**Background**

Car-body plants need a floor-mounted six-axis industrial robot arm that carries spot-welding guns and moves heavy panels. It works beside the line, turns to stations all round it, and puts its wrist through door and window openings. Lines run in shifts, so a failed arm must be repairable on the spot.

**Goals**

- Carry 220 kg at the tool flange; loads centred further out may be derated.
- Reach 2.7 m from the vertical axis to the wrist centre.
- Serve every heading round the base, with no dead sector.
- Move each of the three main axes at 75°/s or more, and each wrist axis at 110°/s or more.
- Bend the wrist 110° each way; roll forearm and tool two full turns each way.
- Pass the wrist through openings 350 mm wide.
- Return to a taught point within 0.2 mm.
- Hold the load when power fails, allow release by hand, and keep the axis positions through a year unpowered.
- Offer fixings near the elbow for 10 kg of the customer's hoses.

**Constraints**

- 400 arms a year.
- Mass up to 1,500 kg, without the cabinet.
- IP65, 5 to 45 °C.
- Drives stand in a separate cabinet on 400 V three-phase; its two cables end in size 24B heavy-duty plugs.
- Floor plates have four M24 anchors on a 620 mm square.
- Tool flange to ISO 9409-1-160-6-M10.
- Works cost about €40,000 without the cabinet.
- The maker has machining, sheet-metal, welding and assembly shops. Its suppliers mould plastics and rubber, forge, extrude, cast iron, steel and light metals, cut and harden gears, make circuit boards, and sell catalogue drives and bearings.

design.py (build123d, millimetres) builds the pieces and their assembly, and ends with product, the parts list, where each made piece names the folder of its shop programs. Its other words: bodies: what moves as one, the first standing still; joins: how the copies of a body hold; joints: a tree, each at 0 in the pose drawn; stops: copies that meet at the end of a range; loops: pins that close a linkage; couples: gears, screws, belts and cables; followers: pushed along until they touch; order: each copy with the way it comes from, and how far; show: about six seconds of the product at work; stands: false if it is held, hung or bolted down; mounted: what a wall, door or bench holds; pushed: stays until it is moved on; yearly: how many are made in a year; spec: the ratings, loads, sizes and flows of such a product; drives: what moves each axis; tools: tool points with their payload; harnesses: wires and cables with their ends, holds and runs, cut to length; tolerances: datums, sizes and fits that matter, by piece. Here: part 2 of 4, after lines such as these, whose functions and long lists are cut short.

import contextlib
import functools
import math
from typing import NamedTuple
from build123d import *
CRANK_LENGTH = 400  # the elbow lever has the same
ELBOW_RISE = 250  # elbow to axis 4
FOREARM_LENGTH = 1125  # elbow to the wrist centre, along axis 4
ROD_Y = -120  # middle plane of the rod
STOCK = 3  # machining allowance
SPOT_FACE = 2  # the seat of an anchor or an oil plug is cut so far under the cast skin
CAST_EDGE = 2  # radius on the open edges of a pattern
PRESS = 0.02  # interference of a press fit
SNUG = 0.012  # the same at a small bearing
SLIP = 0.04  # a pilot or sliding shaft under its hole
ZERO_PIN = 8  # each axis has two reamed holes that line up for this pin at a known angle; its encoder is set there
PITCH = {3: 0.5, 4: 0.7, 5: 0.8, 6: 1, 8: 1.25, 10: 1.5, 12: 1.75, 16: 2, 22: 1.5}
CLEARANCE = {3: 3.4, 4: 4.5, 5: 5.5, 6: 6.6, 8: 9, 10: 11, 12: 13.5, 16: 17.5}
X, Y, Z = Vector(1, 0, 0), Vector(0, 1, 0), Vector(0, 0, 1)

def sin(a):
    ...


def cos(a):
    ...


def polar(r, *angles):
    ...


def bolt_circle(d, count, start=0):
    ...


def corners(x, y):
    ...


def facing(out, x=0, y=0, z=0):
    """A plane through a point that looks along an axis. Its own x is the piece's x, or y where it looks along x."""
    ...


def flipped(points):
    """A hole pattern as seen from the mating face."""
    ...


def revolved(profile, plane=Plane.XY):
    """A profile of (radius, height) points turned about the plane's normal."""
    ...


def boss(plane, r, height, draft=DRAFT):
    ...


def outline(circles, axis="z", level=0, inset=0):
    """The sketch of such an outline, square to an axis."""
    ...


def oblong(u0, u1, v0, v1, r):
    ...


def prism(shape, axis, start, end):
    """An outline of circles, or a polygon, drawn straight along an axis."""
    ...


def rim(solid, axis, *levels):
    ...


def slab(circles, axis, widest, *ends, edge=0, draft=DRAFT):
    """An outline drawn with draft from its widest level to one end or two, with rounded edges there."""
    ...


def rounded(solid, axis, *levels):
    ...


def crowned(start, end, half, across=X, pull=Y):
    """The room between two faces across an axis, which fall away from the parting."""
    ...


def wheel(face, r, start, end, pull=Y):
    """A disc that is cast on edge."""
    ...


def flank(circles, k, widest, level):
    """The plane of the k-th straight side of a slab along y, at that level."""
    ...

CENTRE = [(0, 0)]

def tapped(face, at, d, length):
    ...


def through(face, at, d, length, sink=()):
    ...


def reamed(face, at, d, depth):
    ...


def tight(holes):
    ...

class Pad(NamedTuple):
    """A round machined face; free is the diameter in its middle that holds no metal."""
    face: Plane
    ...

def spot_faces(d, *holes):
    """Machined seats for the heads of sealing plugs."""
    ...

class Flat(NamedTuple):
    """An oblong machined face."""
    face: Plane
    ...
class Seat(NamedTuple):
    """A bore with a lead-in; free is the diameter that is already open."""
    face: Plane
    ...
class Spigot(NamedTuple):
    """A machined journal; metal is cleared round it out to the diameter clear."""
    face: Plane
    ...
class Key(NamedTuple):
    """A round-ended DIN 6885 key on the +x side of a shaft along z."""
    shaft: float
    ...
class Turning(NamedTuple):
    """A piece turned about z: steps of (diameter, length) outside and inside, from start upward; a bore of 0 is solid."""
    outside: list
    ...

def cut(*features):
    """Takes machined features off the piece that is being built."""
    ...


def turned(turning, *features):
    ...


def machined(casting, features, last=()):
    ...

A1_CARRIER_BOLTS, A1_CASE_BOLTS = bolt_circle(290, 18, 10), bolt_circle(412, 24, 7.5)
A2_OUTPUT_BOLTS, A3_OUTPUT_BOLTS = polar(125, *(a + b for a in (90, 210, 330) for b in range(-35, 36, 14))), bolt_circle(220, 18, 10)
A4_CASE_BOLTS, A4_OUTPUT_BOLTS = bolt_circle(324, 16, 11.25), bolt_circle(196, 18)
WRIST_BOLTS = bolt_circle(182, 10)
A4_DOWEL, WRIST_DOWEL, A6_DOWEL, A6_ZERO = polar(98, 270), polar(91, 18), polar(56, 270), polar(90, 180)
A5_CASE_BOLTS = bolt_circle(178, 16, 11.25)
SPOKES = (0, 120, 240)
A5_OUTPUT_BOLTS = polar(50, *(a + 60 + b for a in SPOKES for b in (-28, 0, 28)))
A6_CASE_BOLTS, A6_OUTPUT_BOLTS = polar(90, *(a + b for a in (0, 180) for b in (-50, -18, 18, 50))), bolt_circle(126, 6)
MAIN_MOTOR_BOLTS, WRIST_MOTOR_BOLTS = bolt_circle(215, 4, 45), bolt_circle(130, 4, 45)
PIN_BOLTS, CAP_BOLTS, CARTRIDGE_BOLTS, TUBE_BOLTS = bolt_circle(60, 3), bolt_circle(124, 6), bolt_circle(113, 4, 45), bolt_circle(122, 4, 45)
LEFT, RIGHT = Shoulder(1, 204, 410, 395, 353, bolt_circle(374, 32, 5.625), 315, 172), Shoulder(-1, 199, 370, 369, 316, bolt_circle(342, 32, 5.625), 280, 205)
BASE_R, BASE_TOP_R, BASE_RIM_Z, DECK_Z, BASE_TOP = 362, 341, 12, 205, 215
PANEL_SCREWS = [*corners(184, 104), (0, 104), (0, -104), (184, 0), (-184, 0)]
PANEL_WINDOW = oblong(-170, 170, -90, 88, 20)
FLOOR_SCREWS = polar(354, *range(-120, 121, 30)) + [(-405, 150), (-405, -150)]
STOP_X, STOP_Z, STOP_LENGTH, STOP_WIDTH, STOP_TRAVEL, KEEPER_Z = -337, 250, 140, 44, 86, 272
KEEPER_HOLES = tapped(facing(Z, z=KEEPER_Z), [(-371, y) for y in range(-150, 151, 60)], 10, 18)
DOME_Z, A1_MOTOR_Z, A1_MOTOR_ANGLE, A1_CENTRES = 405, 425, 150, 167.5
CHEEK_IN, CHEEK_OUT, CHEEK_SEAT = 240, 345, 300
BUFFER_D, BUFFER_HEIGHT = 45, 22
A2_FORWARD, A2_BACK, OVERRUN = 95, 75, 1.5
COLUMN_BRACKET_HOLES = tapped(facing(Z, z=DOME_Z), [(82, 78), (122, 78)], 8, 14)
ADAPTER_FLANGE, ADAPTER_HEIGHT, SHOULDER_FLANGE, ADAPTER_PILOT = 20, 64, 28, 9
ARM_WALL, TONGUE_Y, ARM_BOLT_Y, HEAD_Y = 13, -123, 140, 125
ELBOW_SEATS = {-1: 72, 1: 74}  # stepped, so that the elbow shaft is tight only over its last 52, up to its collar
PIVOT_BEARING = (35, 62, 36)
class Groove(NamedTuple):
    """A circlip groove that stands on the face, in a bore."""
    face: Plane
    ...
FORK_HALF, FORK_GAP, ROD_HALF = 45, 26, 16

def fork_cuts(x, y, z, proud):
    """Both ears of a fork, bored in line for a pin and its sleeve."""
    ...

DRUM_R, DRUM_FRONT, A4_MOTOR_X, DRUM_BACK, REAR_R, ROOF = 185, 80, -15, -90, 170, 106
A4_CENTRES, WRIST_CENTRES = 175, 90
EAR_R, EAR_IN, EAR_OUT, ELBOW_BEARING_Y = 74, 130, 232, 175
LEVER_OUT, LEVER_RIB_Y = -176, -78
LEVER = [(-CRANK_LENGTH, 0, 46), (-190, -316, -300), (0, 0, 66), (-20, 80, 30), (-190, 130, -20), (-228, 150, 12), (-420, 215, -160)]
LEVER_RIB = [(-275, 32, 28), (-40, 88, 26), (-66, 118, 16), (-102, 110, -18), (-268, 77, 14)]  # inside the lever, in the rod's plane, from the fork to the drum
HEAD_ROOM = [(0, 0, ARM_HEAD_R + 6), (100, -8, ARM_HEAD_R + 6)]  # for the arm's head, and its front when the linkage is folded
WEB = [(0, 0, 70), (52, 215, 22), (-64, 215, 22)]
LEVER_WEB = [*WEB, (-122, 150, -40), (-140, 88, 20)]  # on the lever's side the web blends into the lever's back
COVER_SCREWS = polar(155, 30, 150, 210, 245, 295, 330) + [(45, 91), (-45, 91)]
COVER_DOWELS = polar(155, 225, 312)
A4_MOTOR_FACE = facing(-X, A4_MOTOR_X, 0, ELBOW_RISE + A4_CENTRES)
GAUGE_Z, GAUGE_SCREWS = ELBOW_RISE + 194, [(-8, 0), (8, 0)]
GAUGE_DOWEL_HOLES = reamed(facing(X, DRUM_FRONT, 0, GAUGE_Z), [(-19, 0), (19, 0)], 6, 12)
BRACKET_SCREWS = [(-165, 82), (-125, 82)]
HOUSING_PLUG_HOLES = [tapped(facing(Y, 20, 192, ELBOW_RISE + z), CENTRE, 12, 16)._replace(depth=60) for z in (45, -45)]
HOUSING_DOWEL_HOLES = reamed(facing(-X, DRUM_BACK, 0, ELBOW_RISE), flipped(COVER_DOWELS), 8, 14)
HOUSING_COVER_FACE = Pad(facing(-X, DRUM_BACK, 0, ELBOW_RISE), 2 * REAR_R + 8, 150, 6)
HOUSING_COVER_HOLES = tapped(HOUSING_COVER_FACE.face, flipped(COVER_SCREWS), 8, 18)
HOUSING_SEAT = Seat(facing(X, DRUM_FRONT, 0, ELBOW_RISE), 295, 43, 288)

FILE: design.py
HOUSING_CUTS = [
    Pad(facing(X, DRUM_FRONT, 0, ELBOW_RISE), 2 * DRUM_R + 6, 280, 6),
    Flat(facing(X, DRUM_FRONT, 0, ELBOW_RISE + 200), 160, 100, 6),
    HOUSING_SEAT,
    tapped(facing(X, DRUM_FRONT, 0, ELBOW_RISE), A4_CASE_BOLTS, 10, 22),
    tapped(facing(X, DRUM_FRONT, 0, GAUGE_Z), GAUGE_SCREWS, 6, 14),
    tight(GAUGE_DOWEL_HOLES),
    HOUSING_COVER_FACE,
    Flat(A4_MOTOR_FACE.shift_origin((A4_MOTOR_X, 0, ELBOW_RISE + A4_CENTRES + 8)), 150, 136, 6),
    Seat(A4_MOTOR_FACE, 110, 5, 76),
    tapped(A4_MOTOR_FACE, WRIST_MOTOR_BOLTS, 8, 20),
    HOUSING_COVER_HOLES,
    tight(HOUSING_DOWEL_HOLES),
    *(feature for side in (1, -1) for feature in (
        Pad(facing(side * Y, y=side * EAR_OUT), 2 * EAR_R + 4, 88),
        Seat(facing(side * Y, y=side * EAR_OUT), 110 - PRESS, EAR_OUT - ELBOW_BEARING_Y, 92),
        Seat(facing(side * Y, y=side * ELBOW_BEARING_Y), 100, ELBOW_BEARING_Y - EAR_IN + 1, 92),
        tapped(facing(side * Y, y=side * EAR_OUT), CAP_BOLTS, 6, 16))),
    *fork_cuts(-CRANK_LENGTH, ROD_Y, 0, ROD_Y - FORK_HALF - LEVER_OUT),
    tapped(facing(-Y, y=LEVER_OUT), BRACKET_SCREWS, 8, 18),
    *spot_faces(36, *HOUSING_PLUG_HOLES),
    *HOUSING_PLUG_HOLES,
]


def roofed(height):
    """All that lies above a roof which falls away from the parting."""
    return prism([(-250, height - 4), (0, height + 2), (250, height - 4), (250, height + 200), (-250, height + 200)], "x", -250, 0)


@functools.cache
def elbow_housing_casting():
    axis = facing(X, z=ELBOW_RISE)
    with BuildPart() as rear:
        add(revolved([(0, DRUM_BACK - 6), (REAR_R, DRUM_BACK - 6), (REAR_R + 7, -10), (0, -10)], axis) & crowned(DRUM_BACK - 2, 0, REAR_R))
        add(roofed(ELBOW_RISE + ROOF), mode=Mode.SUBTRACT)
    with BuildPart() as drum:
        add(revolved([(0, -30), (DRUM_R - 5, -30), (DRUM_R - 5, 30), (DRUM_R, 36), (DRUM_R, 100), (0, 100)], axis))
        add(prism([(44, ELBOW_RISE + 217, 24), (0, ELBOW_RISE + 43, 200), (-44, ELBOW_RISE + 217, 24), (-75, ELBOW_RISE + 100, 40), (75, ELBOW_RISE + 100, 40)], "x", -30, 100))
        add(crowned(A4_MOTOR_X - 2, DRUM_FRONT + 2, 200), mode=Mode.INTERSECT)
        add(rear.part)
    inner_ear = slab([(-CRANK_LENGTH, 0, 45), (-262, 34, 24), (-272, 76, 16)], "y", ROD_Y + FORK_HALF, ROD_Y + FORK_GAP, edge=CAST_EDGE)
    bridge = slab([(-335, 48, 14), (-263, 35, 21), (-273, 74, 14)], "y", ROD_Y + FORK_GAP + 2, ROD_Y - FORK_GAP - 2)
    root = slab([(-270, 52, 32), (0, 0, 60), (-30, 75, 25)], "y", -EAR_IN, -150)
    with BuildPart() as body:
        add(drum.part)
        for side, web in ((1, WEB), (-1, LEVER_WEB)):
            ear = boss(facing(side * Y, y=side * EAR_IN), EAR_R, EAR_OUT + STOCK - EAR_IN)
            add([ear, rounded(slab(web, "y", side * EAR_IN, side * 168, edge=8), "y", side * EAR_IN)])
            add(slab(oblong(-72, 66, 100, 200, 12), "y", side * 60, side * (EAR_IN + 4)))
            for z, out in ((ELBOW_RISE + 25, 188), (ELBOW_RISE - 72, 184)):
                add(slab([(-70, z, 9), (28, z, 9)], "y", side * 150, side * out, edge=3, draft=3))  # ribs
        add([boss(facing(Y, 20, 150, ELBOW_RISE + z), 17, 42 + SPOT_FACE, 3) for z in (45, -45)])
        add(rounded(slab(LEVER, "y", ROD_Y - FORK_GAP, LEVER_OUT, edge=5), "y", ROD_Y - FORK_GAP))
        add([rounded(root, "y", -EAR_IN), rounded(inner_ear, "y", ROD_Y + FORK_HALF), bridge])
        add(slab(LEVER_RIB, "y", ROD_Y - FORK_GAP - 4, LEVER_RIB_Y, edge=4))
        add(prism(HEAD_ROOM, "y", -EAR_IN, EAR_IN), mode=Mode.SUBTRACT)
    with BuildPart() as room:
        add(revolved([(0, DRUM_BACK - 54), (140, DRUM_BACK - 54), (140, 0), (0, 0)], axis))
        add(roofed(ELBOW_RISE + 76), mode=Mode.SUBTRACT)
        add(revolved([(0, 0), (150, 0), (150, 38), (144.5, 38), (144.5, 134), (0, 134)], axis))
        add(crowned(DRUM_BACK - 50, DRUM_FRONT + 50, DRUM_R), mode=Mode.INTERSECT)
        add(wheel(facing(X, z=ELBOW_RISE + A4_CENTRES), 40, -55, 50))
    bores = [revolved([(0, EAR_IN), (47, EAR_IN), (47, EAR_OUT + STOCK), (45, EAR_OUT + 35), (0, EAR_OUT + 35)], facing(side * Y)) for side in (1, -1)]
    return body.part, [room.part, *bores]


def make_elbow_housing():
    return machined(elbow_housing_casting(), HOUSING_CUTS)


# ---------------------------------------------------------------- forearm (z from the axis 4 output)
A4_OUTPUT_X, NECK_LENGTH = 130, 250
TUBE_LENGTH = FOREARM_LENGTH - NECK_LENGTH - A4_OUTPUT_X
TUBE_ROOT_R, TUBE_TIP_R, ROOT_FLANGE_R, WRIST_FLANGE_R, TUBE_FLANGE = 80, 73, 112, 105, 22
TUBE_WALL = 13
FOREARM_ROOT_HOLES = through(facing(Z, z=TUBE_FLANGE), A4_OUTPUT_BOLTS, 12, TUBE_FLANGE)
FOREARM_TIP_HOLES = through(facing(-Z, z=TUBE_LENGTH - TUBE_FLANGE), WRIST_BOLTS, 12, TUBE_FLANGE)
FOREARM_BACK_FACES = [Spigot(facing(Z, z=TUBE_FLANGE + 8), 174, 8, 240, 0), Spigot(facing(-Z, z=TUBE_LENGTH - TUBE_FLANGE - 8), 160, 8, 226, 0)]
FOREARM_ZERO_HOLE = reamed(facing(Y, 0, ROOT_FLANGE_R, TUBE_FLANGE / 2), CENTRE, ZERO_PIN, 14)  # under the gauge block at 0 degrees
FOREARM_PIN_HOLE = reamed(facing(-Z), flipped(A4_DOWEL), 8, 15)
FOREARM_CUTS = [
    Pad(facing(-Z), 2 * ROOT_FLANGE_R + 6, 126, 4),
    Seat(facing(-Z), 140, 7, 130),
    FOREARM_ROOT_HOLES._replace(face=facing(-Z), depth=TUBE_FLANGE + 5),
    FOREARM_PIN_HOLE,
    Pad(facing(Z, z=TUBE_LENGTH), 2 * WRIST_FLANGE_R + 6, 112, 4),
    Seat(facing(Z, z=TUBE_LENGTH), 130, 18, 116),
    FOREARM_TIP_HOLES._replace(face=facing(Z, z=TUBE_LENGTH), depth=TUBE_FLANGE + 5),
    reamed(facing(Z, z=TUBE_LENGTH), WRIST_DOWEL, 8, 15),
    *FOREARM_BACK_FACES,
]


@functools.cache
def forearm_casting():
    end, back = TUBE_LENGTH, TUBE_FLANGE + 1
    with BuildPart() as body:
        add(revolved([(0, 5), (98, 5), (98, back), (TUBE_ROOT_R, back), (TUBE_TIP_R, end - back), (98, end - back), (98, end - 5), (0, end - 5)]))
        fillet([e for e in rim(body.part, "z", back, end - back) if e.radius < 90], 16)  # the screws' seats run out in these, with a blunt edge
        add([wheel(Plane.XY, ROOT_FLANGE_R, -2, back + 1), wheel(Plane.XY, WRIST_FLANGE_R, end - back - 1, end + 2)])
    root, tip = TUBE_ROOT_R - TUBE_WALL, TUBE_TIP_R - TUBE_WALL
    return body.part, [revolved([(0, -90), (root, -90), (root, back), (tip, end - back), (tip, end + 90), (0, end + 90)]) & crowned(-80, end + 80, root, Z)]


def make_forearm():
    return machined(forearm_casting(), FOREARM_CUTS, [FOREARM_ZERO_HOLE])


# ---------------------------------------------------------------- wrist body (origin at the wrist centre)
NECK_R, WRIST_DRUM_R, A5_SEAT_Y, A5_OUTPUT_Y = 58, 100, -88, -118
JOURNAL_Y, CROSS_BEARING_Y, CROSS_CLIP_Y = 70, 42, 78
JOURNAL_FLOAT = 1.5  # the reducer alone locates the tilting body along axis 5; the other cheek's bearing slides on its journal
WRIST_SEAL, WRIST_SEAL_Y, A5_ZERO_R = (90, 110, 8), 60, 79
CROSS_CLIP_GROOVE = (42.5, 1.85)  # DIN 472 40x1.75
A5_LIMIT, OUTPUT_R = 125, 100
BUFFER_SLANT, BUFFER_ALONG = 180 - A5_LIMIT - OVERRUN / 3, 204
WRIST_BUFFER_FACES = [Plane((-BUFFER_ALONG * cos(BUFFER_SLANT) - (OUTPUT_R + BUFFER_HEIGHT) * sin(BUFFER_SLANT), 0,
                             side * (BUFFER_ALONG * sin(BUFFER_SLANT) - (OUTPUT_R + BUFFER_HEIGHT) * cos(BUFFER_SLANT))),
                            x_dir=Y, z_dir=(sin(BUFFER_SLANT), 0, side * cos(BUFFER_SLANT))) for side in (1, -1)]
WRIST_DOWEL_HOLE = reamed(facing(-X, -NECK_LENGTH), flipped(WRIST_DOWEL), 8, 14)
WRIST_PLUG_HOLES = [tapped(facing(side * Z, 0, 8, side * 64), CENTRE, 12, 20) for side in (1, -1)]  # filler and drain
WRIST_BODY_HOLES = [*(tapped(face, CENTRE, 8, 15) for face in WRIST_BUFFER_FACES), *WRIST_PLUG_HOLES,
                    tapped(Plane(Rot(36, 0, 0) * Pos(12 - NECK_LENGTH, 0, WRIST_FLANGE_R)), CENTRE, 10, 16)]  # the last takes a lifting eye
WRIST_BODY_CUTS = [
    Pad(facing(-X, -NECK_LENGTH), 2 * WRIST_FLANGE_R + 10, 88, 4),
    Seat(facing(-X, -NECK_LENGTH), 98, 50, 92),
    tapped(facing(-X, -NECK_LENGTH), WRIST_BOLTS, 12, 30),
    tapped(facing(-X, -NECK_LENGTH), CARTRIDGE_BOLTS, 6, 14),
    tight(WRIST_DOWEL_HOLE),
    Pad(facing(-Y, y=A5_SEAT_Y), 2 * WRIST_DRUM_R + 6, 148, 4),
    Pad(facing(-Y, y=A5_SEAT_Y + 36), 152, 92),
    Seat(facing(-Y, y=A5_SEAT_Y), 160, 36, 152),
    tapped(facing(-Y, y=A5_SEAT_Y), A5_CASE_BOLTS, 8, 15),
    Pad(facing(Y, y=JOURNAL_Y + 16), 100, stock=4),
    Spigot(facing(Y, y=JOURNAL_Y + 16), 80 - SLIP / 2, 16 + JOURNAL_FLOAT, 112),
    Spigot(facing(Y, y=JOURNAL_Y - JOURNAL_FLOAT), WRIST_SEAL[0], 11, 130),
    Seat(facing(Y, y=JOURNAL_Y + 16), 40 - SNUG, JOURNAL_Y + 16 - CROSS_BEARING_Y),
    Groove(facing(Y, y=CROSS_CLIP_Y), *CROSS_CLIP_GROOVE),
    Seat(facing(Y, y=CROSS_BEARING_Y), 34, 9, lead=0),
    reamed(facing(Y, -A5_ZERO_R, JOURNAL_Y - 3), CENTRE, ZERO_PIN, 12),
    *spot_faces(30, *WRIST_PLUG_HOLES),
]


@functools.cache
def wrist_body_casting():
    back = -NECK_LENGTH
    with BuildPart() as body:
        add(wheel(facing(X), WRIST_FLANGE_R, back - 2, back + 24, Z))
        add(revolved([(0, back + 22), (77, back + 22), (63, back + 40), (NECK_R - 1, back + 80), (NECK_R - 1, 0), (0, 0)], facing(X)))
        add(revolved([(0, A5_SEAT_Y - 5), (WRIST_DRUM_R, A5_SEAT_Y - 5), (WRIST_DRUM_R, -64), (90, -46), (85, -42), (70, -41), (NECK_R + 1, -28), (NECK_R + 1, 60),
                      (48, 61), (48, 71), (44, 72), (44, JOURNAL_Y + 21), (0, JOURNAL_Y + 21)], facing(Y)) & crowned(A5_SEAT_Y - 2, JOURNAL_Y + 18, WRIST_DRUM_R, Y, Z))
        add([boss(hole.face.offset(-12), 14, 12 + SPOT_FACE, 6) for hole in WRIST_PLUG_HOLES])
        add(slab(oblong(-A5_ZERO_R - 9, -A5_ZERO_R + 9, 50, JOURNAL_Y - 3, 3), "z", 0, -10, 10))
        for face in WRIST_BUFFER_FACES:
            side = math.copysign(1, face.origin.Z)
            add(slab(oblong(back + 4, back + 62, -27, 27, 10), "z", side * 40, side * 114).split(face, Keep.BOTTOM))
    with BuildPart() as core:
        add(wheel(facing(X), 46.5, back - 50, -10, Z))
        add(revolved([(0, A5_SEAT_Y - 42), (77, A5_SEAT_Y - 42), (77, -55), (48, -54), (48, 34), (0, 34)], facing(Y)) & crowned(A5_SEAT_Y - 40, 40, 77, Y, Z))
    return body.part, [core.part]


def make_wrist_body():
    return machined(wrist_body_casting(), WRIST_BODY_CUTS, WRIST_BODY_HOLES)


# ---------------------------------------------------------------- tilting body and its side plate (origin at the wrist centre, x to the flange)
A6_SEAT_X, CASE_TOP, SIDE_PLATE_OUT = 150, 136, -142
IDLER_X, BEVEL_X, CASE_FLOOR = 60, 120, 112
GEAR_CASE = [(0, 0, 92), (BEVEL_X - 5, 0, 58)]
GEAR_POCKET = [(0, 0, 68), (BEVEL_X - 2, 0, 38)]
CASE_SCREWS = polar(79, *range(75, 286, 42)) + [(BEVEL_X - 5 + x, y) for x, y in polar(48, 0, 75, -75)] + [(74, 61), (74, -61)]
NOSE = [(BEVEL_X, 0, 38), (149, -96, 6), (149, 96, 6)]
NOSE_FRONT = [(0, 0, OUTPUT_R), (-118, 72, 6), (-118, -72, 6), (0, 0, OUTPUT_R), (101, -40, 6), (101, 40, 6)]  # seen from the flange
SIDE_SCREWS = [(131, z) for z in (-54, -18, 18, 54)]
SIDE_DOWEL_HOLES = reamed(facing(-Y, y=A5_OUTPUT_Y), [(131, -36), (131, 36)], 12, 17)  # the screws' friction carries the torque of axis 5, the dowels an overload
HOSE_CLIP_HOLES = tapped(flank(GEAR_CASE, 1, JOURNAL_Y, 108), [(4, 0), (28, 0)], 8, 12)  # for the user's hoses
TILTING_BODY_CUTS = [
    Flat(facing(Y, 40, CASE_TOP), 280, 196),
    Seat(facing(Y, IDLER_X, CASE_FLOOR), 40 - SNUG, 17.5),
    Seat(facing(Y, IDLER_X, CASE_FLOOR - 17.5), 32, 1.5, lead=0),
    Seat(facing(Y, BEVEL_X, CASE_FLOOR), 40 - SNUG, CASE_FLOOR - CROSS_BEARING_Y),
    Groove(facing(Y, BEVEL_X, CROSS_CLIP_Y), *CROSS_CLIP_GROOVE),
    Seat(facing(Y, BEVEL_X, CROSS_BEARING_Y), 34, 9, lead=0),
    tapped(facing(Y, y=CASE_TOP), CASE_SCREWS, 6, 13),
    reamed(facing(Y, -A5_ZERO_R, CASE_TOP), CENTRE, ZERO_PIN, CASE_TOP - JOURNAL_Y + 2),
    Flat(facing(-Y, 128, A5_OUTPUT_Y), 64, 200),
    Seat(facing(-Y, y=WRIST_SEAL_Y - 0.5), 110 - SNUG, JOURNAL_Y + 16.5 - WRIST_SEAL_Y),
    Seat(facing(-Y, y=JOURNAL_Y + 16), 101, 2, lead=0),
    Seat(facing(Y, y=CASE_FLOOR), 36, 25),
    tapped(facing(-Y, y=A5_OUTPUT_Y), SIDE_SCREWS, 10, 19),
    tight(SIDE_DOWEL_HOLES),
    Flat(facing(X, A6_SEAT_X, -10), 226, 216, 5),
    Seat(facing(X, A6_SEAT_X), 164, 6, 56),
    tapped(facing(X, A6_SEAT_X), A6_CASE_BOLTS, 8, 15),
]


@functools.cache
def tilting_body_casting():
    with BuildPart() as body:
        add(slab(GEAR_CASE, "y", JOURNAL_Y, CASE_TOP + STOCK))
        add(prism([(A6_SEAT_X + 2, 60), (200, 60), (200, 103), (A6_SEAT_X + 2, 103)], "z", -100, 100), mode=Mode.SUBTRACT)
        add(slab(NOSE, "y", JOURNAL_Y, A5_OUTPUT_Y - STOCK, 100, draft=1) & prism(NOSE_FRONT, "x", 0, 200))
        add(boss(facing(-Y, y=JOURNAL_Y), 66, JOURNAL_Y + 0.5 - WRIST_SEAL_Y, 5))
        add(revolved([(0, -130), (106, -130), (104, -62), (92, -39), (0, -39)], facing(Y)), mode=Mode.SUBTRACT)  # room for the wrist's drum
        add(slab(GEAR_POCKET, "y", CASE_TOP + STOCK, CASE_FLOOR, edge=3, draft=2), mode=Mode.SUBTRACT)
    return body.part, [prism([(BEVEL_X, 0, 31), (160, 0, 31)], "y", -31, 34) + (slab(oblong(112, 205, -112, 112, 8), "y", JOURNAL_Y, -40, 103) - body.part)]


def make_tilting_body():
    return machined(tilting_body_casting(), TILTING_BODY_CUTS, [HOSE_CLIP_HOLES])


SIDE_PLATE = [(0, 0, 94), (140, -66, 12), (140, 66, 12)]
SPOKE_FLOOR, SPOKE_RING_R, SPOKE_HUB_R, SPOKE_WIDTH = -131, 74, 24, 16
SIDE_PLATE_OUTPUT_HOLES = through(facing(-Y, y=SPOKE_FLOOR), A5_OUTPUT_BOLTS, 10, A5_OUTPUT_Y - SPOKE_FLOOR, (18, 1))
SIDE_PLATE_END_HOLES = through(facing(-Y, y=SIDE_PLATE_OUT), SIDE_SCREWS, 10, A5_OUTPUT_Y - SIDE_PLATE_OUT, (18, 10))
SIDE_PLATE_CUTS = [Flat(facing(Y, 29, A5_OUTPUT_Y), 260, 200), Seat(facing(Y, y=A5_OUTPUT_Y), 60, 6), SIDE_PLATE_OUTPUT_HOLES, SIDE_PLATE_END_HOLES,
                   SIDE_DOWEL_HOLES._replace(face=facing(Y, y=A5_OUTPUT_Y), d=12.03)]  # F7


@functools.cache
def side_plate_casting():
    corner = 9
    tip = math.degrees(math.asin((SPOKE_WIDTH / 2 + corner) / (SPOKE_RING_R - corner)))
    heel = math.degrees(math.asin((SPOKE_WIDTH / 2 + corner) / (SPOKE_HUB_R + corner)))
    with BuildPart() as body:
        add(slab(SIDE_PLATE, "y", A5_OUTPUT_Y + STOCK, SIDE_PLATE_OUT, edge=6))
        for a in SPOKES:
            outer, inner = polar(SPOKE_RING_R - corner + 0.2, a + tip, a + 120 - tip), polar(SPOKE_HUB_R + corner, a + 120 - heel, a + heel)
            recess = [(*outer[0], corner), (0, 0, SPOKE_RING_R), (*outer[1], corner), *((*p, corner) for p in inner)]
            add(slab(recess, "y", SIDE_PLATE_OUT, SPOKE_FLOOR, edge=3, draft=8), mode=Mode.SUBTRACT)
    return body.part, []


def make_side_plate():
    return machined(side_plate_casting(), SIDE_PLATE_CUTS)


# ---------------------------------------------------------------- gears and keys
BACKLASH = 0.04
SHIM = 1  # behind each mitre gear, chosen at assembly to set its mesh
SPLINE_PLAY, RUN_OUT = 0.01, 12  # the hob runs out in a neck behind each spline
SPLINE_ANGLE = 25
MAIN_KEY, WRIST_KEY = Key(32, 10, 8, 5, 50), Key(24, 8, 7, 4, 32)
SMALL_KEY, SLEEVE_KEY, A5_WHEEL_KEY, A6_WHEEL_KEY = Key(17, 5, 5, 3, 14), Key(42, 8, 7, 4, 20), Key(45, 8, 7, 4, 20), Key(22, 6, 6, 3.5, 18)


def involute(base, r):
    a = math.acos(min(base / r, 1))
    return math.degrees(math.tan(a) - a)


class Spur(NamedTuple):
    """Involute teeth of 20 degrees between two heights, the first on +x."""
    module: float
    teeth: int
    start: float
    end: float

    @property
    def tip(self):
        return self.module * (self.teeth + 2)

    def sketch(self):
        m, r = self.module, self.module * self.teeth / 2
        half = lambda at: math.degrees((math.pi * m / 2 - BACKLASH) / 2 / r) + involute(r * cos(20), r) - involute(r * cos(20), at)
        side = [(r + f * m, half(r + f * m) + math.degrees(root * m / r)) for f, root in ((-1.25, 0.16), (-0.95, 0.025), (-0.5, 0), (0, 0), (0.5, 0), (1, 0))]
        edges = []
        for a in (360 * k / self.teeth for k in range(self.teeth)):
            rising, falling = [polar(at, a - w)[0] for at, w in side], [polar(at, a + w)[0] for at, w in side[::-1]]
            edges += [Edge.make_spline([Vector(p) for p in rising]), Edge.make_three_point_arc(rising[-1], polar(r + m, a)[0], falling[0]),
                      Edge.make_spline([Vector(p) for p in falling]), Edge.make_line(falling[-1], polar(side[0][0], a + 360 / self.teeth - side[0][1])[0])]
        return Face(Wire(edges)).moved(Pos(0, 0, self.start))


class Spline(NamedTuple):
    """An involute spline of module 1, with a tooth on +x."""
    teeth: int

    @property
    def shaft(self):
        """The hub's bore before it is broached."""
        return self.teeth - 1

    @property
    def tip(self):
        return self.teeth + 1.95

    @property
    def neck(self):
        return self.teeth - 3, RUN_OUT

    def flanks(self, play=0, heights=(-1.25, 0.1, 1.1)):
        r = self.teeth / 2
        half = lambda at: math.degrees((math.pi / 2 - play) / 2 / r) + involute(r * cos(SPLINE_ANGLE), r) - involute(r * cos(SPLINE_ANGLE), at)
        return [[polar(r + h, 360 * k / self.teeth - side * half(r + h))[0] for h in heights[::side]] for k in range(self.teeth) for side in (1, -1)]

    def solid(self, start, end, play=0):
        flanks = self.flanks(play)
        edges = [edge for k, side in enumerate(flanks) for edge in (Edge.make_line(flanks[k - 1][-1], side[0]), Edge.make_three_point_arc(*side))]
        return Solid.extrude(Face(Wire(edges)).moved(Pos(0, 0, start)), Z * (end - start))

    def keyway(self, start, end):
        return self.solid(start, end)


class Splines(NamedTuple):
    """A spline between two heights: broached in a bore, or hobbed on a shaft."""
    spline: Spline
    start: float
    end: float
    inside: bool = False

    def solids(self):
        if self.inside:
            return [self.spline.solid(self.start, self.end)]
        teeth = self.spline.solid(self.start, self.end, SPLINE_PLAY)
        return [boss(facing(Z, z=self.start), self.spline.tip, self.end - self.start, 0) - teeth]


STUB_SPLINE, CROSS_SPLINE, SLEEVE_SPLINE = Spline(15), Spline(20), Spline(40)


def pinion(teeth, hub, length, key):
    steps = [(hub, teeth.start), (teeth.tip, teeth.end - teeth.start), (hub, length - teeth.end)]
    return Turning([step for step in steps if step[1]], [(key.shaft, length)]), teeth, key


def gear(blank, teeth, key, *features):
    with BuildPart() as piece:
        extrude(teeth.sketch(), teeth.end - teeth.start, Z)
        hub = [(min(d, teeth.tip - 5 * teeth.module), length) for d, length in blank.outside]
        if len(hub) > 1:
            revolve(Turning(hub, edge=blank.edge).sketch(), Axis.Z)
        if blank.inside:
            add(revolved([(0, 0), *blank.contour(True), (0, blank.end)]), mode=Mode.SUBTRACT)
        if key:
            add(key.keyway(0, blank.end), mode=Mode.SUBTRACT)
        cut(*features)
    return piece.part


CENTRE_TEETH, WHEEL_TEETH = Spur(2.5, 112, 0, 28), Spur(2, 63, 0, 20)
CENTRE_GEAR_HOLES = through(facing(Z, z=14), bolt_circle(142, 6), 8, 14)
CENTRE_GEAR = Turning([(CENTRE_TEETH.tip, 28)], [(120, 14), (240, 14)], edge=0.3), CENTRE_TEETH, None, CENTRE_GEAR_HOLES
A1_PINION = pinion(Spur(2.5, 22, 42, 74), 47, 74, MAIN_KEY)
A4_PINION = pinion(Spur(2.5, 28, 16, 47), 44, 47, WRIST_KEY)
A5_PINION = pinion(Spur(2, 27, 39, 61), 42, 61, WRIST_KEY)
A6_PINION = pinion(Spur(2, 27, 15, 37), 42, 47, WRIST_KEY)
A5_WHEEL = Turning([(WHEEL_TEETH.tip, 20), (70, 33)], [(52 - PRESS, 17), (A5_WHEEL_KEY.shaft, 36)]), WHEEL_TEETH, A5_WHEEL_KEY
A6_WHEEL = pinion(WHEEL_TEETH, 33, 24, A6_WHEEL_KEY)
WRIST_TEETH = Spur(2.5, 24, RUN_OUT, RUN_OUT + 17)
WRIST_GEAR = pinion(WRIST_TEETH, 32, WRIST_TEETH.end, CROSS_SPLINE)
WRIST_GEAR_Y, IDLER_Y = CASE_FLOOR + 3 - RUN_OUT, CASE_FLOOR - 17.5
IDLER_GEAR = Turning([(17 + SNUG, 17.5), (22, 3), (WRIST_TEETH.tip, 17)], edge=0.3), WRIST_TEETH._replace(start=20.5, end=37.5), None


def make_centre_gear():
    return gear(*CENTRE_GEAR)


def make_axis_1_pinion():
    return gear(*A1_PINION)


def make_axis_4_pinion():
    return gear(*A4_PINION)


def make_axis_5_pinion():
    return gear(*A5_PINION)


def make_axis_6_pinion():
    return gear(*A6_PINION)


def make_axis_5_wheel():
    return gear(*A5_WHEEL)


def make_axis_6_wheel():
    return gear(*A6_WHEEL)


def make_wrist_spur_gear():
    return gear(*WRIST_GEAR)


def make_idler_gear():
    return gear(*IDLER_GEAR)


class Mitre(NamedTuple):
    """A straight bevel gear of 45 degrees: the cone's apex at the origin, the hub toward +z, a tooth on +x."""
    module: float
    teeth: int
    face: float
    hub: float
    back: float
    key: Key

    @property
    def cone(self):
        return self.module * self.teeth / 2 / cos(45)

    @property
    def toe(self):
        return 1 - self.face / self.cone

    def spot(self, height, share=1, across=0):
        """A point so high over the pitch cone at the heel, drawn toward the apex to that share."""
        return Vector((self.cone + height) * cos(45), across, (self.cone - height) * cos(45)) * share

    def blank(self):
        m = self.module
        rim_points = [(p.X, p.Z) for p in (self.spot(m, self.toe), self.spot(m), self.spot(-1.5 * m))]
        return [*rim_points, (self.hub / 2, rim_points[-1][1]), (self.hub / 2, self.back - 0.5), (self.hub / 2 - 0.5, self.back)]

    @property
    def seat(self):
        """The gear is shrunk on; that fit carries the peak torque, and the key only backs it."""
        return self.key.shaft - SNUG

    def bore(self):
        front = self.blank()[0][1]
        return Turning([(self.hub, self.back - front)], [(self.seat, self.back - front)], front).contour(True)

    def gap(self):
        """One side of a tooth gap at the heel, (across, height), from its round root to past the tip."""
        m, r = self.module, self.cone
        half = lambda at: math.degrees((math.pi * m / 2 + BACKLASH) / 2 / r) + involute(r * cos(20), at) - involute(r * cos(20), r)
        side = [(at * sin(half(at)), at * cos(half(at)) - r) for at in (r + f * m for f in (-0.55, -0.25, 0.1, 0.5, 0.9, 1.3))]
        root = 0.96 * side[0][0]
        return [(root * sin(a), root - 1.25 * m - root * cos(a)) for a in (0, 32, 64)] + side

    def gap_edge(self, share):
        side = self.gap()
        return Edge.make_spline([self.spot(h, share, t) for t, h in [(-t, h) for t, h in side[:0:-1]] + side])


LARGE_MITRE, SMALL_MITRE = Mitre(4, 21, 12, 58, 62 - SHIM, SLEEVE_KEY), Mitre(4, 13, 9, 28, CROSS_BEARING_Y - SHIM, SMALL_KEY)


def mitre_gear(mitre):
    ends = [mitre.gap_edge(share) for share in (0.55, 1.08)]
    gap = Solid.make_loft([Wire([edge, Edge.make_line(edge @ 1, edge @ 0)]) for edge in ends], True)
    with BuildPart() as piece:
        add(revolved(mitre.blank() + mitre.bore()[::-1]))
        add([gap.rotate(Axis.Z, 360 * (k + 0.5) / mitre.teeth) for k in range(mitre.teeth)], mode=Mode.SUBTRACT)
        add(mitre.key.keyway(0, mitre.back), mode=Mode.SUBTRACT)
    return piece.part


def make_large_mitre_gear():
    return mitre_gear(LARGE_MITRE)


def make_small_mitre_gear():
    return mitre_gear(SMALL_MITRE)


# ---------------------------------------------------------------- shafts of the wrist drives
class Keyseat(NamedTuple):
    key: Key
    z: float

    def solids(self):
        return [self.key.seat(self.z)]


A6_SHAFT_X, A5_SHAFT_X, A6_WHEEL_X, A5_WHEEL_X = -102, -45, -86, -62  # from the elbow
SLEEVE_X, STUB_X, CARTRIDGE_X = -315, -353, -258  # from the wrist centre
SHAFT_SEAL, INNER_SEAL, SLEEVE_SEAL, STUB_SEAL = (50, 80, 10), (28, 37, 4), (45, 68, 8), (17, 30, 7)
SHAFT_SEAL_X, INNER_SEAL_Z, SLEEVE_SEAL_Z, NEEDLE_Z = A4_OUTPUT_X + 5, 6, 166, 10  # from the elbow, and in the shaft, the cartridge and the sleeve
A5_SHAFT = (Turning([(45 + PRESS, 36), (SHAFT_SEAL[0], 850)], [(INNER_SEAL[1], INNER_SEAL_Z), (32, 840), (SLEEVE_SPLINE.shaft, 40)]),
            Keyseat(A5_WHEEL_KEY, 22), Splines(SLEEVE_SPLINE, 853, 886, True))
A6_SHAFT = (Turning([(20 + SNUG, 14), (22 + PRESS, 26), (25 + SNUG, 17), (INNER_SEAL[0], 12), (29, 827)], [(0, 866), (STUB_SPLINE.shaft, 30)]),
            Keyseat(A6_WHEEL_KEY, 28), Splines(STUB_SPLINE, 872, 896, True))
BEVEL_SLEEVE = (Turning([(SLEEVE_SPLINE.tip, 31), SLEEVE_SPLINE.neck, (45, 12), (42.5, 3), (45 + PRESS, 191), (52, 4), (42 + PRESS, 25)],
                        [(30 - SNUG, NEEDLE_Z + 18), (22, 227), (30 - SNUG, 23)]), Keyseat(SLEEVE_KEY, 265.5), Splines(SLEEVE_SPLINE, 0, 31))
BEVEL_STUB = (Turning([(STUB_SPLINE.tip, 24), STUB_SPLINE.neck, (17, 10.9), (16.2, 1.1), (17 + SNUG, 283)]),  # with a DIN 471 groove
              Keyseat(SMALL_KEY, 321), Splines(STUB_SPLINE, 0, 24))
CROSS_SHAFT_Y = 22
CROSS_SHAFT = (Turning([(17 + SNUG, 56), (25, 25), CROSS_SPLINE.neck, (CROSS_SPLINE.tip, 17), (21, 1.3), (CROSS_SPLINE.tip, 1.7)]),  # with a DIN 471 groove
               Keyseat(SMALL_KEY, 10), Splines(CROSS_SPLINE, 93, 113))
CARTRIDGE_HOLES = through(facing(-Z), CARTRIDGE_BOLTS, 6, 8)
CARTRIDGE = (Turning([(130 - SLIP, 8), (98 - SLIP, 8), (93, 4), (98 - SLIP, 36), (88, 136)],
                     [(75 - PRESS, 16), (64, SLEEVE_SEAL_Z - 16), (SLEEVE_SEAL[1], 10), (75 - PRESS, 16)]), CARTRIDGE_HOLES)


def make_axis_5_shaft():
    return turned(*A5_SHAFT)


def make_axis_6_shaft():
    return turned(*A6_SHAFT)


def make_bevel_sleeve():
    return turned(*BEVEL_SLEEVE)


def make_bevel_shaft():
    return turned(*BEVEL_STUB)


def make_cross_shaft():
    return turned(*CROSS_SHAFT)


def make_bearing_cartridge():
    return turned(*CARTRIDGE)


# ---------------------------------------------------------------- pins, caps and other turned pieces
TUBE_HOLES = through(facing(Z, z=8), TUBE_BOLTS, 6, 8)
CABLE_TUBE = (Turning([(100 - SLIP, 5), (95, 4), (100 - SLIP, 7), (140, 8), (100, 193)], [(86, 217)], -16, 1), TUBE_HOLES)
CRANK_PIN = (Turning([(74, 8), (60 + PRESS, 21), (60 - SLIP, 25)]), tapped(facing(Z, z=54), CENTRE, 16, 28))
PIN_HOLES = through(facing(-Z, z=-5), PIN_BOLTS, 6, 5)
PIN_END = 83
PIN_FIT = 0.05  # pin and sleeve are tight in the aluminium ears, warm as well
ROD_PIN = (Turning([(74, 5), (44 + PIN_FIT, 25), (35 + PRESS, 35), (34 + PRESS, 23)], start=-5), PIN_HOLES, tapped(facing(Z, z=PIN_END), CENTRE, 12, 28))
PIN_SLEEVE = (Turning([(44 + PIN_FIT, 33)], [(34, 24), (CLEARANCE[12], 9)], 61),)
ELBOW_SHAFT = (Turning([(65, 15), (61.5, 4), (70 + PRESS, 73), (ELBOW_SEATS[-1] + 2 * PRESS, 197), (ELBOW_SEATS[1] + 2 * PRESS, 52), (85, ELBOW_BEARING_Y - HEAD_Y),
                        (70 + PRESS, 22), (61.5, 4), (65, 15)], start=-216),)
ELBOW_SPACER = (Turning([(85, ELBOW_BEARING_Y - HEAD_Y)], [(70.1, ELBOW_BEARING_Y - HEAD_Y)], edge=1),)  # its length is ground at assembly to set the preload
CAP_HOLES = through(facing(Z, z=13), CAP_BOLTS, 6, 13, (11, 6.5))
ELBOW_CAP = (Turning([(110 - 2 * SLIP, 6), (141, 13), (104, 3)], [(96, 10), (0, 12)], -6, 1), CAP_HOLES)
POST_LENGTH, CLAMP_REACH = 64, 45
HARNESS_POST = (Turning([(20, POST_LENGTH), (6.3, 3), (8, 10)], edge=0.6), tapped(facing(-Z), CENTRE, 8, 20))
# tool face to ISO 9409-1-160-6-M10
TOOL_THICK = 27
TOOL_HOLES = through(facing(Z, z=TOOL_THICK), A6_OUTPUT_BOLTS, 12, TOOL_THICK, (20, 13))
TOOL_FLANGE = (Turning([(170, 3), (2 * OUTPUT_R, 24)], [(80, 6), (50, 13), (100, 8)], edge=1), TOOL_HOLES,
               tapped(facing(Z, z=TOOL_THICK), bolt_circle(160, 6, 30), 10, 17), reamed(facing(Z, z=TOOL_THICK), [(80, 0)], 10, 14),
               reamed(facing(Z, z=TOOL_THICK), A6_ZERO + A6_DOWEL, ZERO_PIN, TOOL_THICK + 2))


def make_cable_tube():
    return turned(*CABLE_TUBE)


def make_crank_pin():
    return turned(*CRANK_PIN)


def make_rod_pin():
    return turned(*ROD_PIN)


def make_pin_sleeve():
    return turned(*PIN_SLEEVE)


def make_elbow_shaft():
    return turned(*ELBOW_SHAFT)


def make_elbow_spacer():
    return turned(*ELBOW_SPACER)


def make_elbow_cap():
    return turned(*ELBOW_CAP)


def make_harness_post():
    return turned(*HARNESS_POST)


def make_tool_flange():
    return turned(*TOOL_FLANGE)

# ---------------------------------------------------------------- pieces milled from plate: outline, thickness, features
def plate(shape, thickness, *features):
    with BuildPart() as piece:
        extrude(outline(shape), thickness, Z)
        cut(*features)
    return piece.part


COVER_THICK = 16
COVER_FLOOR, COVER_BEARING = 4, (20, 42, 8)  # this bearing locates both long shafts
COVER_CLIP_GROOVE = Groove(facing(Z, z=COVER_FLOOR + COVER_BEARING[2]), 44.5, 1.85)  # DIN 472 42x1.75
WRIST_MOTOR_X = DRUM_BACK - COVER_THICK
COVER_HOLES = through(facing(-Z), flipped(COVER_SCREWS), 8, COVER_THICK)
ELBOW_BRACKET_SCREWS = [(-24, -112), (24, -112)]
COVER_DOWEL_HOLES = reamed(facing(-Z), flipped(COVER_DOWELS), 8.04, COVER_THICK + 2)  # E8
GEAR_COVER = ([(127, 92, 12), (-127, 92, 12), (0, 0, REAR_R - 2)], COVER_THICK, COVER_HOLES,
              COVER_DOWEL_HOLES,
              tapped(facing(-Z), flipped(ELBOW_BRACKET_SCREWS), 8, COVER_THICK + 3),
              *(feature for x in (WRIST_CENTRES, -WRIST_CENTRES) for feature in (
                  Seat(facing(-Z, x), 110, 4), Seat(facing(-Z, x, 0, 4), 70, COVER_THICK - 3.5), tapped(facing(-Z, x), WRIST_MOTOR_BOLTS, 8, COVER_THICK + 3))),
              Seat(facing(Z, z=COVER_THICK), COVER_BEARING[1] - SNUG, COVER_THICK - COVER_FLOOR), Seat(facing(Z, z=COVER_FLOOR), 35, 1, lead=0), COVER_CLIP_GROOVE)
WRIST_COVER_HOLES = through(facing(Z, z=12), CASE_SCREWS, 6, 12, (11, 6.5))
WRIST_COVER = ([(u, v, r - 2) for u, v, r in GEAR_CASE], 12, WRIST_COVER_HOLES, through(facing(Z, -A5_ZERO_R, 0, 12), CENTRE, ZERO_PIN, 12),
               tapped(facing(Z, z=12), [(-15, 48)], 12, 16))
GAUGE_LENGTH, GAUGE_THICK = 85, 28
GAUGE_HOLES = through(facing(X, GAUGE_LENGTH, 0, GAUGE_THICK / 2), GAUGE_SCREWS, 6, GAUGE_LENGTH, (11, 36))
GAUGE_PIN_HOLES = GAUGE_DOWEL_HOLES._replace(face=facing(-X, z=GAUGE_THICK / 2), d=6.06)  # D10
GAUGE_BLOCK = (oblong(0, GAUGE_LENGTH, -26, 26, 2), GAUGE_THICK, GAUGE_HOLES, GAUGE_PIN_HOLES,
               reamed(facing(Z, A4_OUTPUT_X + TUBE_FLANGE / 2 - DRUM_FRONT, 0, GAUGE_THICK), CENTRE, ZERO_PIN, GAUGE_THICK + 2))


def make_gear_cover():
    return plate(*GEAR_COVER)


def make_wrist_cover():
    return plate(*WRIST_COVER)


def make_gauge_block():
    return plate(*GAUGE_BLOCK)


# ---------------------------------------------------------------- sheet pieces
class Sheet(NamedTuple):
    """A flat blank: outline, round holes (x, y, d), windows, and tapped holes (x, y, thread)."""
    thickness: float
    shape: list
    holes: list
    windows: list = ()
    taps: list = ()

    def threads(self):
        return [{"male": False, "d": d, "pitch": PITCH[d], "from": [x, y, self.thickness], "to": [x, y, 0]} for x, y, d in self.taps]


def sized(points, d, dx=0, dy=0):
    return [(x + dx, y + dy, d) for x, y in points]


def flat_sheet(sheet):
    with BuildPart() as piece:
        extrude(outline(sheet.shape), sheet.thickness, Z)
        for window in sheet.windows:
            extrude(outline(window), sheet.thickness, Z, mode=Mode.SUBTRACT)
        add([boss(facing(Z, x, y), d / 2, sheet.thickness, 0) for x, y, d in (*sheet.holes, *sheet.taps)], mode=Mode.SUBTRACT)
    return piece.part


POWER_SOCKET_X, SIGNAL_SOCKET_X, BOARD_X, SERVICE_Y, EARTH_XY = -128, -58, 85, 20, (-12, -60)
SOCKET_SCREWS, SERVICE_SCREWS, BOARD_SCREWS = corners(16, 65), corners(50, 46), corners(64.5, 64.5)  # size 24B housings
BOARD_HALF, BOARD_CORNER, BOARD_THICK, STANDOFF = 70, 3, 1.6, 22
CELL_HOLDERS, HOLDER_HOLES = [(-26, 26), (-26, 46)], [(2.75, 6), (49.25, -6)]  # AA size, from the plus pin
PANEL_OUTLINE, SERVICE_OUTLINE, SERVICE_WINDOW = oblong(-196, 196, -116, 116, 8), oblong(-60, 60, -56, 56, 8), oblong(-44, 44, -39, 39, 6)
CONNECTOR_PLATE = Sheet(6, PANEL_OUTLINE, sized(PANEL_SCREWS, 6.6) + sized(BOARD_SCREWS, 4.3, BOARD_X),
                        [*(oblong(x - 17.5, x + 17.5, -56, 56, 2) for x in (POWER_SOCKET_X, SIGNAL_SOCKET_X)), [(BOARD_X + u, SERVICE_Y + v, r) for u, v, r in SERVICE_WINDOW]],
                        [*sized(SOCKET_SCREWS, 4, POWER_SOCKET_X), *sized(SOCKET_SCREWS, 4, SIGNAL_SOCKET_X), *sized(SERVICE_SCREWS, 4, BOARD_X, SERVICE_Y), (*EARTH_XY, 6)])
LIMITER, LIMITER_HOLE, GASKET_THICK = (8, 15, 2), 14.5, 3  # a washer at each screw stops the closed-cell gaskets at 33% squeeze
PLATE_GASKET = Sheet(GASKET_THICK, PANEL_OUTLINE, sized(PANEL_SCREWS, LIMITER_HOLE), [PANEL_WINDOW])
SERVICE_GASKET = Sheet(GASKET_THICK, SERVICE_OUTLINE, sized(SERVICE_SCREWS, LIMITER_HOLE), [SERVICE_WINDOW])
SERVICE_COVER = Sheet(2, SERVICE_OUTLINE, sized(SERVICE_SCREWS, 4.5))
BOTTOM_COVER = Sheet(2, [(0, 0, BASE_R - 1), (-330, 215, -30), (-407, 175, 10), (-407, -175, 10), (-330, -215, -30)], sized(FLOOR_SCREWS, 7))
STOP_KEEPER = Sheet(10, oblong(-382, STOP_X - 10, -164, 164, 5), sized(KEEPER_HOLES.at, 11))
USER_PLATE = Sheet(6, [(-112, 74, 8), (-112, 287, 8), (-247, 287, 8), (-247, 204, 8), (-200, 180, -12), (-180, 74, 8)],
                   sized(BRACKET_SCREWS, 9) + [(-146, 135, 12), (-146, 175, 12), (-146, 245, 26), (-215, 245, 20)])


def make_connector_plate():
    return flat_sheet(CONNECTOR_PLATE)


def make_plate_gasket():
    return flat_sheet(PLATE_GASKET)


def make_service_gasket():
    return flat_sheet(SERVICE_GASKET)


def make_service_cover():
    return flat_sheet(SERVICE_COVER)


def make_bottom_cover():
    return flat_sheet(BOTTOM_COVER)


def make_stop_keeper():
    return flat_sheet(STOP_KEEPER)


def make_user_plate():
    return flat_sheet(USER_PLATE)


def make_interface_board():
    return flat_sheet(Sheet(BOARD_THICK, oblong(-BOARD_HALF, BOARD_HALF, -BOARD_HALF, BOARD_HALF, BOARD_CORNER),
                            sized(BOARD_SCREWS, 4.3) + [hole for at in CELL_HOLDERS for hole in sized(HOLDER_HOLES, 2.65, *at)]))


class Flange(NamedTuple):
    """A leg bent up square from the edge of a blank at y, between x0 and x1; its holes are (x, height, d)."""
    y: float
    way: int
    x0: float
    x1: float
    height: float
    holes: list


BRACKET_THICK = BEND_R = 6
BEND_OUT = BRACKET_THICK + BEND_R


def bent_sheet(sheet, *flanges):
    with BuildPart() as piece:
        add(flat_sheet(sheet))
        for leg in flanges:
            edge = Face(Wire.make_polygon([(leg.x0, leg.y, 0), (leg.x1, leg.y, 0), (leg.x1, leg.y, BRACKET_THICK), (leg.x0, leg.y, BRACKET_THICK)]))
            add(prism([(leg.x0 - 1, leg.y), (leg.x1 + 1, leg.y), (leg.x1 + 1, leg.y + leg.way * 20), (leg.x0 - 1, leg.y + leg.way * 20)], "z", -1, BRACKET_THICK + 1), mode=Mode.SUBTRACT)
            revolve(edge, Axis((0, leg.y, BEND_OUT), leg.way * X), 90)
            near, far = leg.y + leg.way * BEND_R, leg.y + leg.way * BEND_OUT
            add(prism([(leg.x0, near), (leg.x1, near), (leg.x1, far), (leg.x0, far)], "z", BEND_OUT, leg.height))
            add([boss(facing(leg.way * Y, x, near, z), d / 2, BRACKET_THICK, 0) for x, z, d in leg.holes], mode=Mode.SUBTRACT)
    return piece.part


# the column's bracket has x forward and y downward from the top of the gear room
COLUMN_CLAMPS = {"left": ("Middle", 1, 125, 610, 180), "right": ("Middle", -1, 160, 610, 180), "shoulder": ("Narrow", -1, 310, 590, 35)}  # size, side, x, z, lean
COLUMN_BRACKET = (Sheet(BRACKET_THICK, [(140, -2, 2), (64, -2, 2), (82, -30, 20), (125, -205, 18), (165, -206, 18), (310, -185, 18), (172, -50, -30)],
                        [(x, DOME_Z - z, 9) for _, _, x, z, _ in COLUMN_CLAMPS.values()]),
                  Flange(-BEND_OUT, 1, 62, 142, 52, [(x, y - CLAMP_REACH, 9) for x, y in COLUMN_BRACKET_HOLES.at]))
ELBOW_BRACKET_LENGTH, ELBOW_BRACKET_TOP, ELBOW_CLAMP_DROP = 262, -76, 30
ELBOW_BRACKET = (Sheet(BRACKET_THICK, oblong(-50, 50, 0, ELBOW_BRACKET_LENGTH, 2), [(0, 130, 36), (0, 195, 56)]),
                 Flange(BEND_OUT, -1, -50, 50, 54, [(x, ELBOW_BRACKET_TOP - z, 9) for x, z in ELBOW_BRACKET_SCREWS]),
                 Flange(ELBOW_BRACKET_LENGTH - BEND_OUT, 1, -50, 50, 48, [(0, ELBOW_CLAMP_DROP, 9)]))


def make_column_bracket():
    return bent_sheet(*COLUMN_BRACKET)


def make_elbow_bracket():
    return bent_sheet(*ELBOW_BRACKET)


# ---------------------------------------------------------------- bought servo motors (flange on z = 0, shaft toward +z, sockets on +y)
class Motor(NamedTuple):
    size: float
    length: float
    flange: float
    pilot: float
    bolts: list
    screw: float
    collar: float
    shaft_end: float
    key: Key
    socket_z: float
    socket_way: int
    socket_height: float

    @property
    def holes(self):
        return through(facing(-Z, z=-self.flange), self.bolts, self.screw, self.flange)

    @property
    def end_hole(self):
        return tapped(facing(Z, z=self.shaft_end), CENTRE, self.screw, 2.5 * self.screw)

    @property
    def key_z(self):
        return (self.collar + self.shaft_end) / 2

    def mouth(self, side):
        """The middle of the power socket (1) or the signal socket (-1)."""
        return Vector(side * 21, self.size / 2 + self.socket_height, self.socket_z + self.socket_way * 28)

    def ring(self, outside, inside, start, end):
        """An inner part, by shares of the motor's width and length."""
        return Turning([(outside * self.size, (start - end) * self.length)], [(inside, (start - end) * self.length)], -start * self.length, 0)

    def stator(self):
        half = self.size / 2
        with BuildPart() as piece:
            extrude(outline(oblong(-half, half, -half, half, 0.07 * self.size)), self.flange, -Z)
            with BuildSketch(Plane.XY.offset(-self.length)):
                Rectangle(self.size - 2, self.size - 2)
                chamfer(vertices(), 0.24 * self.size)
                fillet(vertices(), 0.04 * self.size)
            extrude(amount=self.length - self.flange)
            chamfer(rim(piece.part, "z", -self.length), 3)
            add([boss(facing(-Z, 1.04 * x, 1.04 * y, -self.flange), 1.35 * self.screw, self.length, 0) for x, y in self.bolts], mode=Mode.SUBTRACT)  # ways for the key
            add(Turning([(self.pilot - SLIP, 4)], start=-1).solid())
            for side in (1, -1):
                x, y, _ = self.mouth(side)
                add(prism(oblong(x - 14, x + 14, self.socket_z - 15, self.socket_z + 15, 5), "y", half - 2, y + 14))
                add(boss(facing(self.socket_way * Z, x, y, self.socket_z), 11.5, 28, 0))
            add([self.ring(*room).solid() for room in ((0.62, 0, 0.66, 0.1), (0.76, 0, 0.84, 0.69), (0.5, 0, 0.97, 0.86))], mode=Mode.SUBTRACT)
            add(boss(facing(-Z, z=5), self.key.shaft / 2 + 4.03, 5 + 0.9 * self.length, 0), mode=Mode.SUBTRACT)
            cut(self.holes)
        return piece.part

    def rotor(self):
        journal, length = self.key.shaft + 8, self.length
        steps = [(10, 0.1 * length), (journal, 0.2 * length), (0.62 * self.size - 1.6, 0.54 * length), (journal, 0.11 * length + self.collar),
                 (self.key.shaft - 0.01, self.shaft_end - self.collar)]
        return turned(Turning(steps, start=-0.95 * length), Keyseat(self.key, self.key_z), self.end_hole)

    def brake(self):
        return turned(self.ring(0.72, self.key.shaft + 9, 0.83, 0.69))

    def encoder(self):
        return turned(self.ring(0.4, 10.4, 0.96, 0.86))


MAIN_MOTOR = Motor(190, 300, 18, 180, MAIN_MOTOR_BOLTS, 12, 8, 80, MAIN_KEY, -262, 1, 24)
WRIST_MOTOR = Motor(115, 190, 12, 110, WRIST_MOTOR_BOLTS, 8, 4, 50, WRIST_KEY, -85, -1, 62)


# ---------------------------------------------------------------- bought cycloidal reducers (output face on z = 0, body toward +z)
def reducer_carrier(pilot, lead, d, race, length, inside, *features):
    """The carrier, with the inner race of the main bearing as a collar."""
    return turned(Turning([(pilot - SLIP, lead), (d, race), (d + 8, 12), (d, length - race - 12)], inside, -lead), *features)


def reducer_case(start, outside, d, race, *features):
    length = sum(step for _, step in outside)
    inside = [(d + 0.2, race - start - 0.05), (d + 8.1, 12.1), (d + 0.2, length - race + start - 12.05)]
    return turned(Turning(outside, inside, start), *features)


def sealed(d, before, after):
    """A spigot with the groove of a 3 mm O-ring."""
    return [(d - 2 * SLIP, before), (d - 5, 4), (d - 2 * SLIP, after)]


class FaceGroove(NamedTuple):
    """The groove of a 3 mm O-ring in the output face."""
    bore: float

    def solids(self):
        return [Turning([(self.bore + 7, 2.4)], [(self.bore - 1, 2.4)], edge=0).solid()]


A1_CARRIER_HOLES = tapped(facing(-Z), A1_CARRIER_BOLTS, 16, 30)
A1_CASE_HOLES = through(facing(-Z, z=17), A1_CASE_BOLTS, 12, 24)
A1_GEAR_Z, A4_GEAR_Z = 130, 96
A2_CARRIER_HOLES = tapped(facing(-Z), A2_OUTPUT_BOLTS, 16, 32)
SHOULDER_BACK = CHEEK_SEAT + SHOULDER_FLANGE + ADAPTER_PILOT - 2
A3_CARRIER_HOLES = through(facing(Z, z=SHOULDER_BACK - RIGHT.output_y), A3_OUTPUT_BOLTS, 16, SHOULDER_BACK - RIGHT.output_y, (26, 31))  # the through-bolt type
A4_CARRIER_HOLES = tapped(facing(-Z), A4_OUTPUT_BOLTS, 12, 26)
A4_DOWEL_HOLE, A6_DOWEL_HOLE = (reamed(facing(-Z), at, 8, 14) for at in (A4_DOWEL, A6_DOWEL))  # ordered in a zone of 0.04 from the pilot
A4_CASE_HOLES = through(facing(-Z, z=25), A4_CASE_BOLTS, 10, 25, (18, 11))
A5_CARRIER_HOLES = tapped(facing(-Z), A5_OUTPUT_BOLTS, 10, 22)
A5_CASE_HOLES = through(facing(-Z, z=12), A5_CASE_BOLTS, 8, 18)
A6_CARRIER_HOLES = tapped(facing(-Z), A6_OUTPUT_BOLTS, 12, 25)
A6_CASE_HOLES = through(facing(-Z, z=4), A6_CASE_BOLTS, 8, 49, (14, 31))
A5_CAP, A6_CAP = (47, 7), (24, 7)  # an anvil backs the input through the carrier's centre bore while the mitre gear goes on; then a cap seals the bore


def sleeve_holes(top):
    return tapped(facing(Z, z=top), CENTRE_GEAR_HOLES.at, 8, 20)


def hollow_input(start, top):
    """The input sleeve, with the inner race of its bearing as a collar."""
    return turned(Turning([(160, 10), (168, 12), (160, top - start - 22), (120 - SLIP, 6)], [(106, top - start + 6)], start), sleeve_holes(top))


def make_axis_1_reducer_carrier():
    return reducer_carrier(220, 8, 340, 45, 101, [(146, 19.9), (160.1, 10.05), (168.1, 12.1), (160.1, 66.95)], A1_CARRIER_HOLES, FaceGroove(250))


def make_axis_1_reducer_case():
    return reducer_case(6, [(380, 11), (440, 24), *sealed(383, 8, 48)], 340, 45, A1_CASE_HOLES)


def shoulder_carrier(cheek, pilot, *features):
    length = SHOULDER_BACK - cheek.output_y
    return reducer_carrier(pilot, 8, cheek.carrier, 255 - cheek.output_y, length, [(0, 49.9), (60.1, length - 41.9)], *features)


def shoulder_case(cheek):
    seat = CHEEK_SEAT - cheek.output_y
    return reducer_case(seat - 77, [*sealed(cheek.pilot, 63, 10), (cheek.flange, SHOULDER_FLANGE), *sealed(cheek.pilot, 2.5, ADAPTER_PILOT - 6.5)], cheek.carrier,
                        255 - cheek.output_y, through(facing(Z, z=seat + SHOULDER_FLANGE), cheek.bolts, 12, SHOULDER_FLANGE))


def shoulder_input(cheek):
    end = CHEEK_SEAT + SHOULDER_FLANGE + ADAPTER_HEIGHT - MAIN_MOTOR.collar - cheek.output_y
    with BuildPart() as piece:
        revolve(Turning([(60, end - 42)], [(0, end - 117), (32.03, 75)], 42).sketch(), Axis.Z)
        add(MAIN_KEY.keyway(end - 75, end), mode=Mode.SUBTRACT)
    return piece.part


def make_axis_4_reducer_carrier():
    return reducer_carrier(140, 6, 260, 36, 88, [(80, 35.9), (160.1, 10.05), (168.1, 12.1), (160.1, 35.95)], A4_CARRIER_HOLES, tight(A4_DOWEL_HOLE))


def make_axis_4_reducer_case():
    return reducer_case(5, [(300, 20), (348, 25), *sealed(295, 8, 28)], 260, 36, A4_CASE_HOLES)


def make_axis_5_reducer_carrier():
    return reducer_carrier(60, 5, 136, 18, 64, [(A5_CAP[0], 24.9), (50.1, 34.1), (64, 10)], A5_CARRIER_HOLES)


def make_axis_5_reducer_case():
    return reducer_case(3, [(156, 9), (196, 18), *sealed(160, 8, 23)], 136, 18, A5_CASE_HOLES)


def make_axis_5_reducer_input():
    return turned(Turning([(50, 36), (42 + PRESS, 25)], start=20), Keyseat(SLEEVE_KEY, 68.5))


def make_axis_6_reducer_carrier():
    return reducer_carrier(80, 5, 150, 18, 56, [(A6_CAP[0], 17.9), (30.1, 26.1), (68, 17)], A6_CARRIER_HOLES, tight(A6_DOWEL_HOLE))


def make_axis_6_reducer_case():
    return reducer_case(4, [(2 * OUTPUT_R, 49), (164 - SLIP, 1.5), (160.8, 2.6), (164 - SLIP, 1.5)], 150, 18, A6_CASE_HOLES, reamed(facing(-Z, z=4), A6_ZERO, ZERO_PIN, 12))


def make_axis_6_reducer_input():
    return turned(Turning([(30, 28), (17 + PRESS, 20)], start=13), Keyseat(SMALL_KEY, 51))


# ---------------------------------------------------------------- standard parts
BEARINGS = {
    "Crank bearing": ("sealed ball bearing 6212-2RS", (60, 110, 22)),
    "Rod bearing": ("sealed double-row cylindrical roller bearing SL04 5007-PP C3", PIVOT_BEARING),
    "Elbow bearing": ("tapered roller bearing 32014", (70, 110, 25)),
    "Wrist bearing": ("sealed ball bearing 61916-2RS C3", (80, 110, 16)),
    "Sleeve bearing": ("sealed angular-contact ball bearing 7009", (45, 75, 16)),
    "Needle bearing": ("needle and angular-contact ball bearing NKIA 5903", (17, 30, 18)),
    "Cross shaft bearing": ("spaced pair of angular-contact ball bearings 7203", (17, 40, CROSS_CLIP_Y - CROSS_BEARING_Y)),
    "Idler bearing": ("double-row ball bearing 3203", (17, 40, 17.5)),
    "Wheel bearing": ("sealed ball bearing 6205-2RS", (25, 52, 15)),
    "Cover bearing": ("ball bearing 16004", COVER_BEARING),
}


def inner_ring(d, outside, width):
    """With its rolling elements, drawn as a collar."""
    land, track = d + 0.34 * (outside - d), d + 0.72 * (outside - d)
    return turned(Turning([(land, 0.25 * width), (track, 0.5 * width), (land, 0.25 * width)], [(d, width)], edge=0.3))
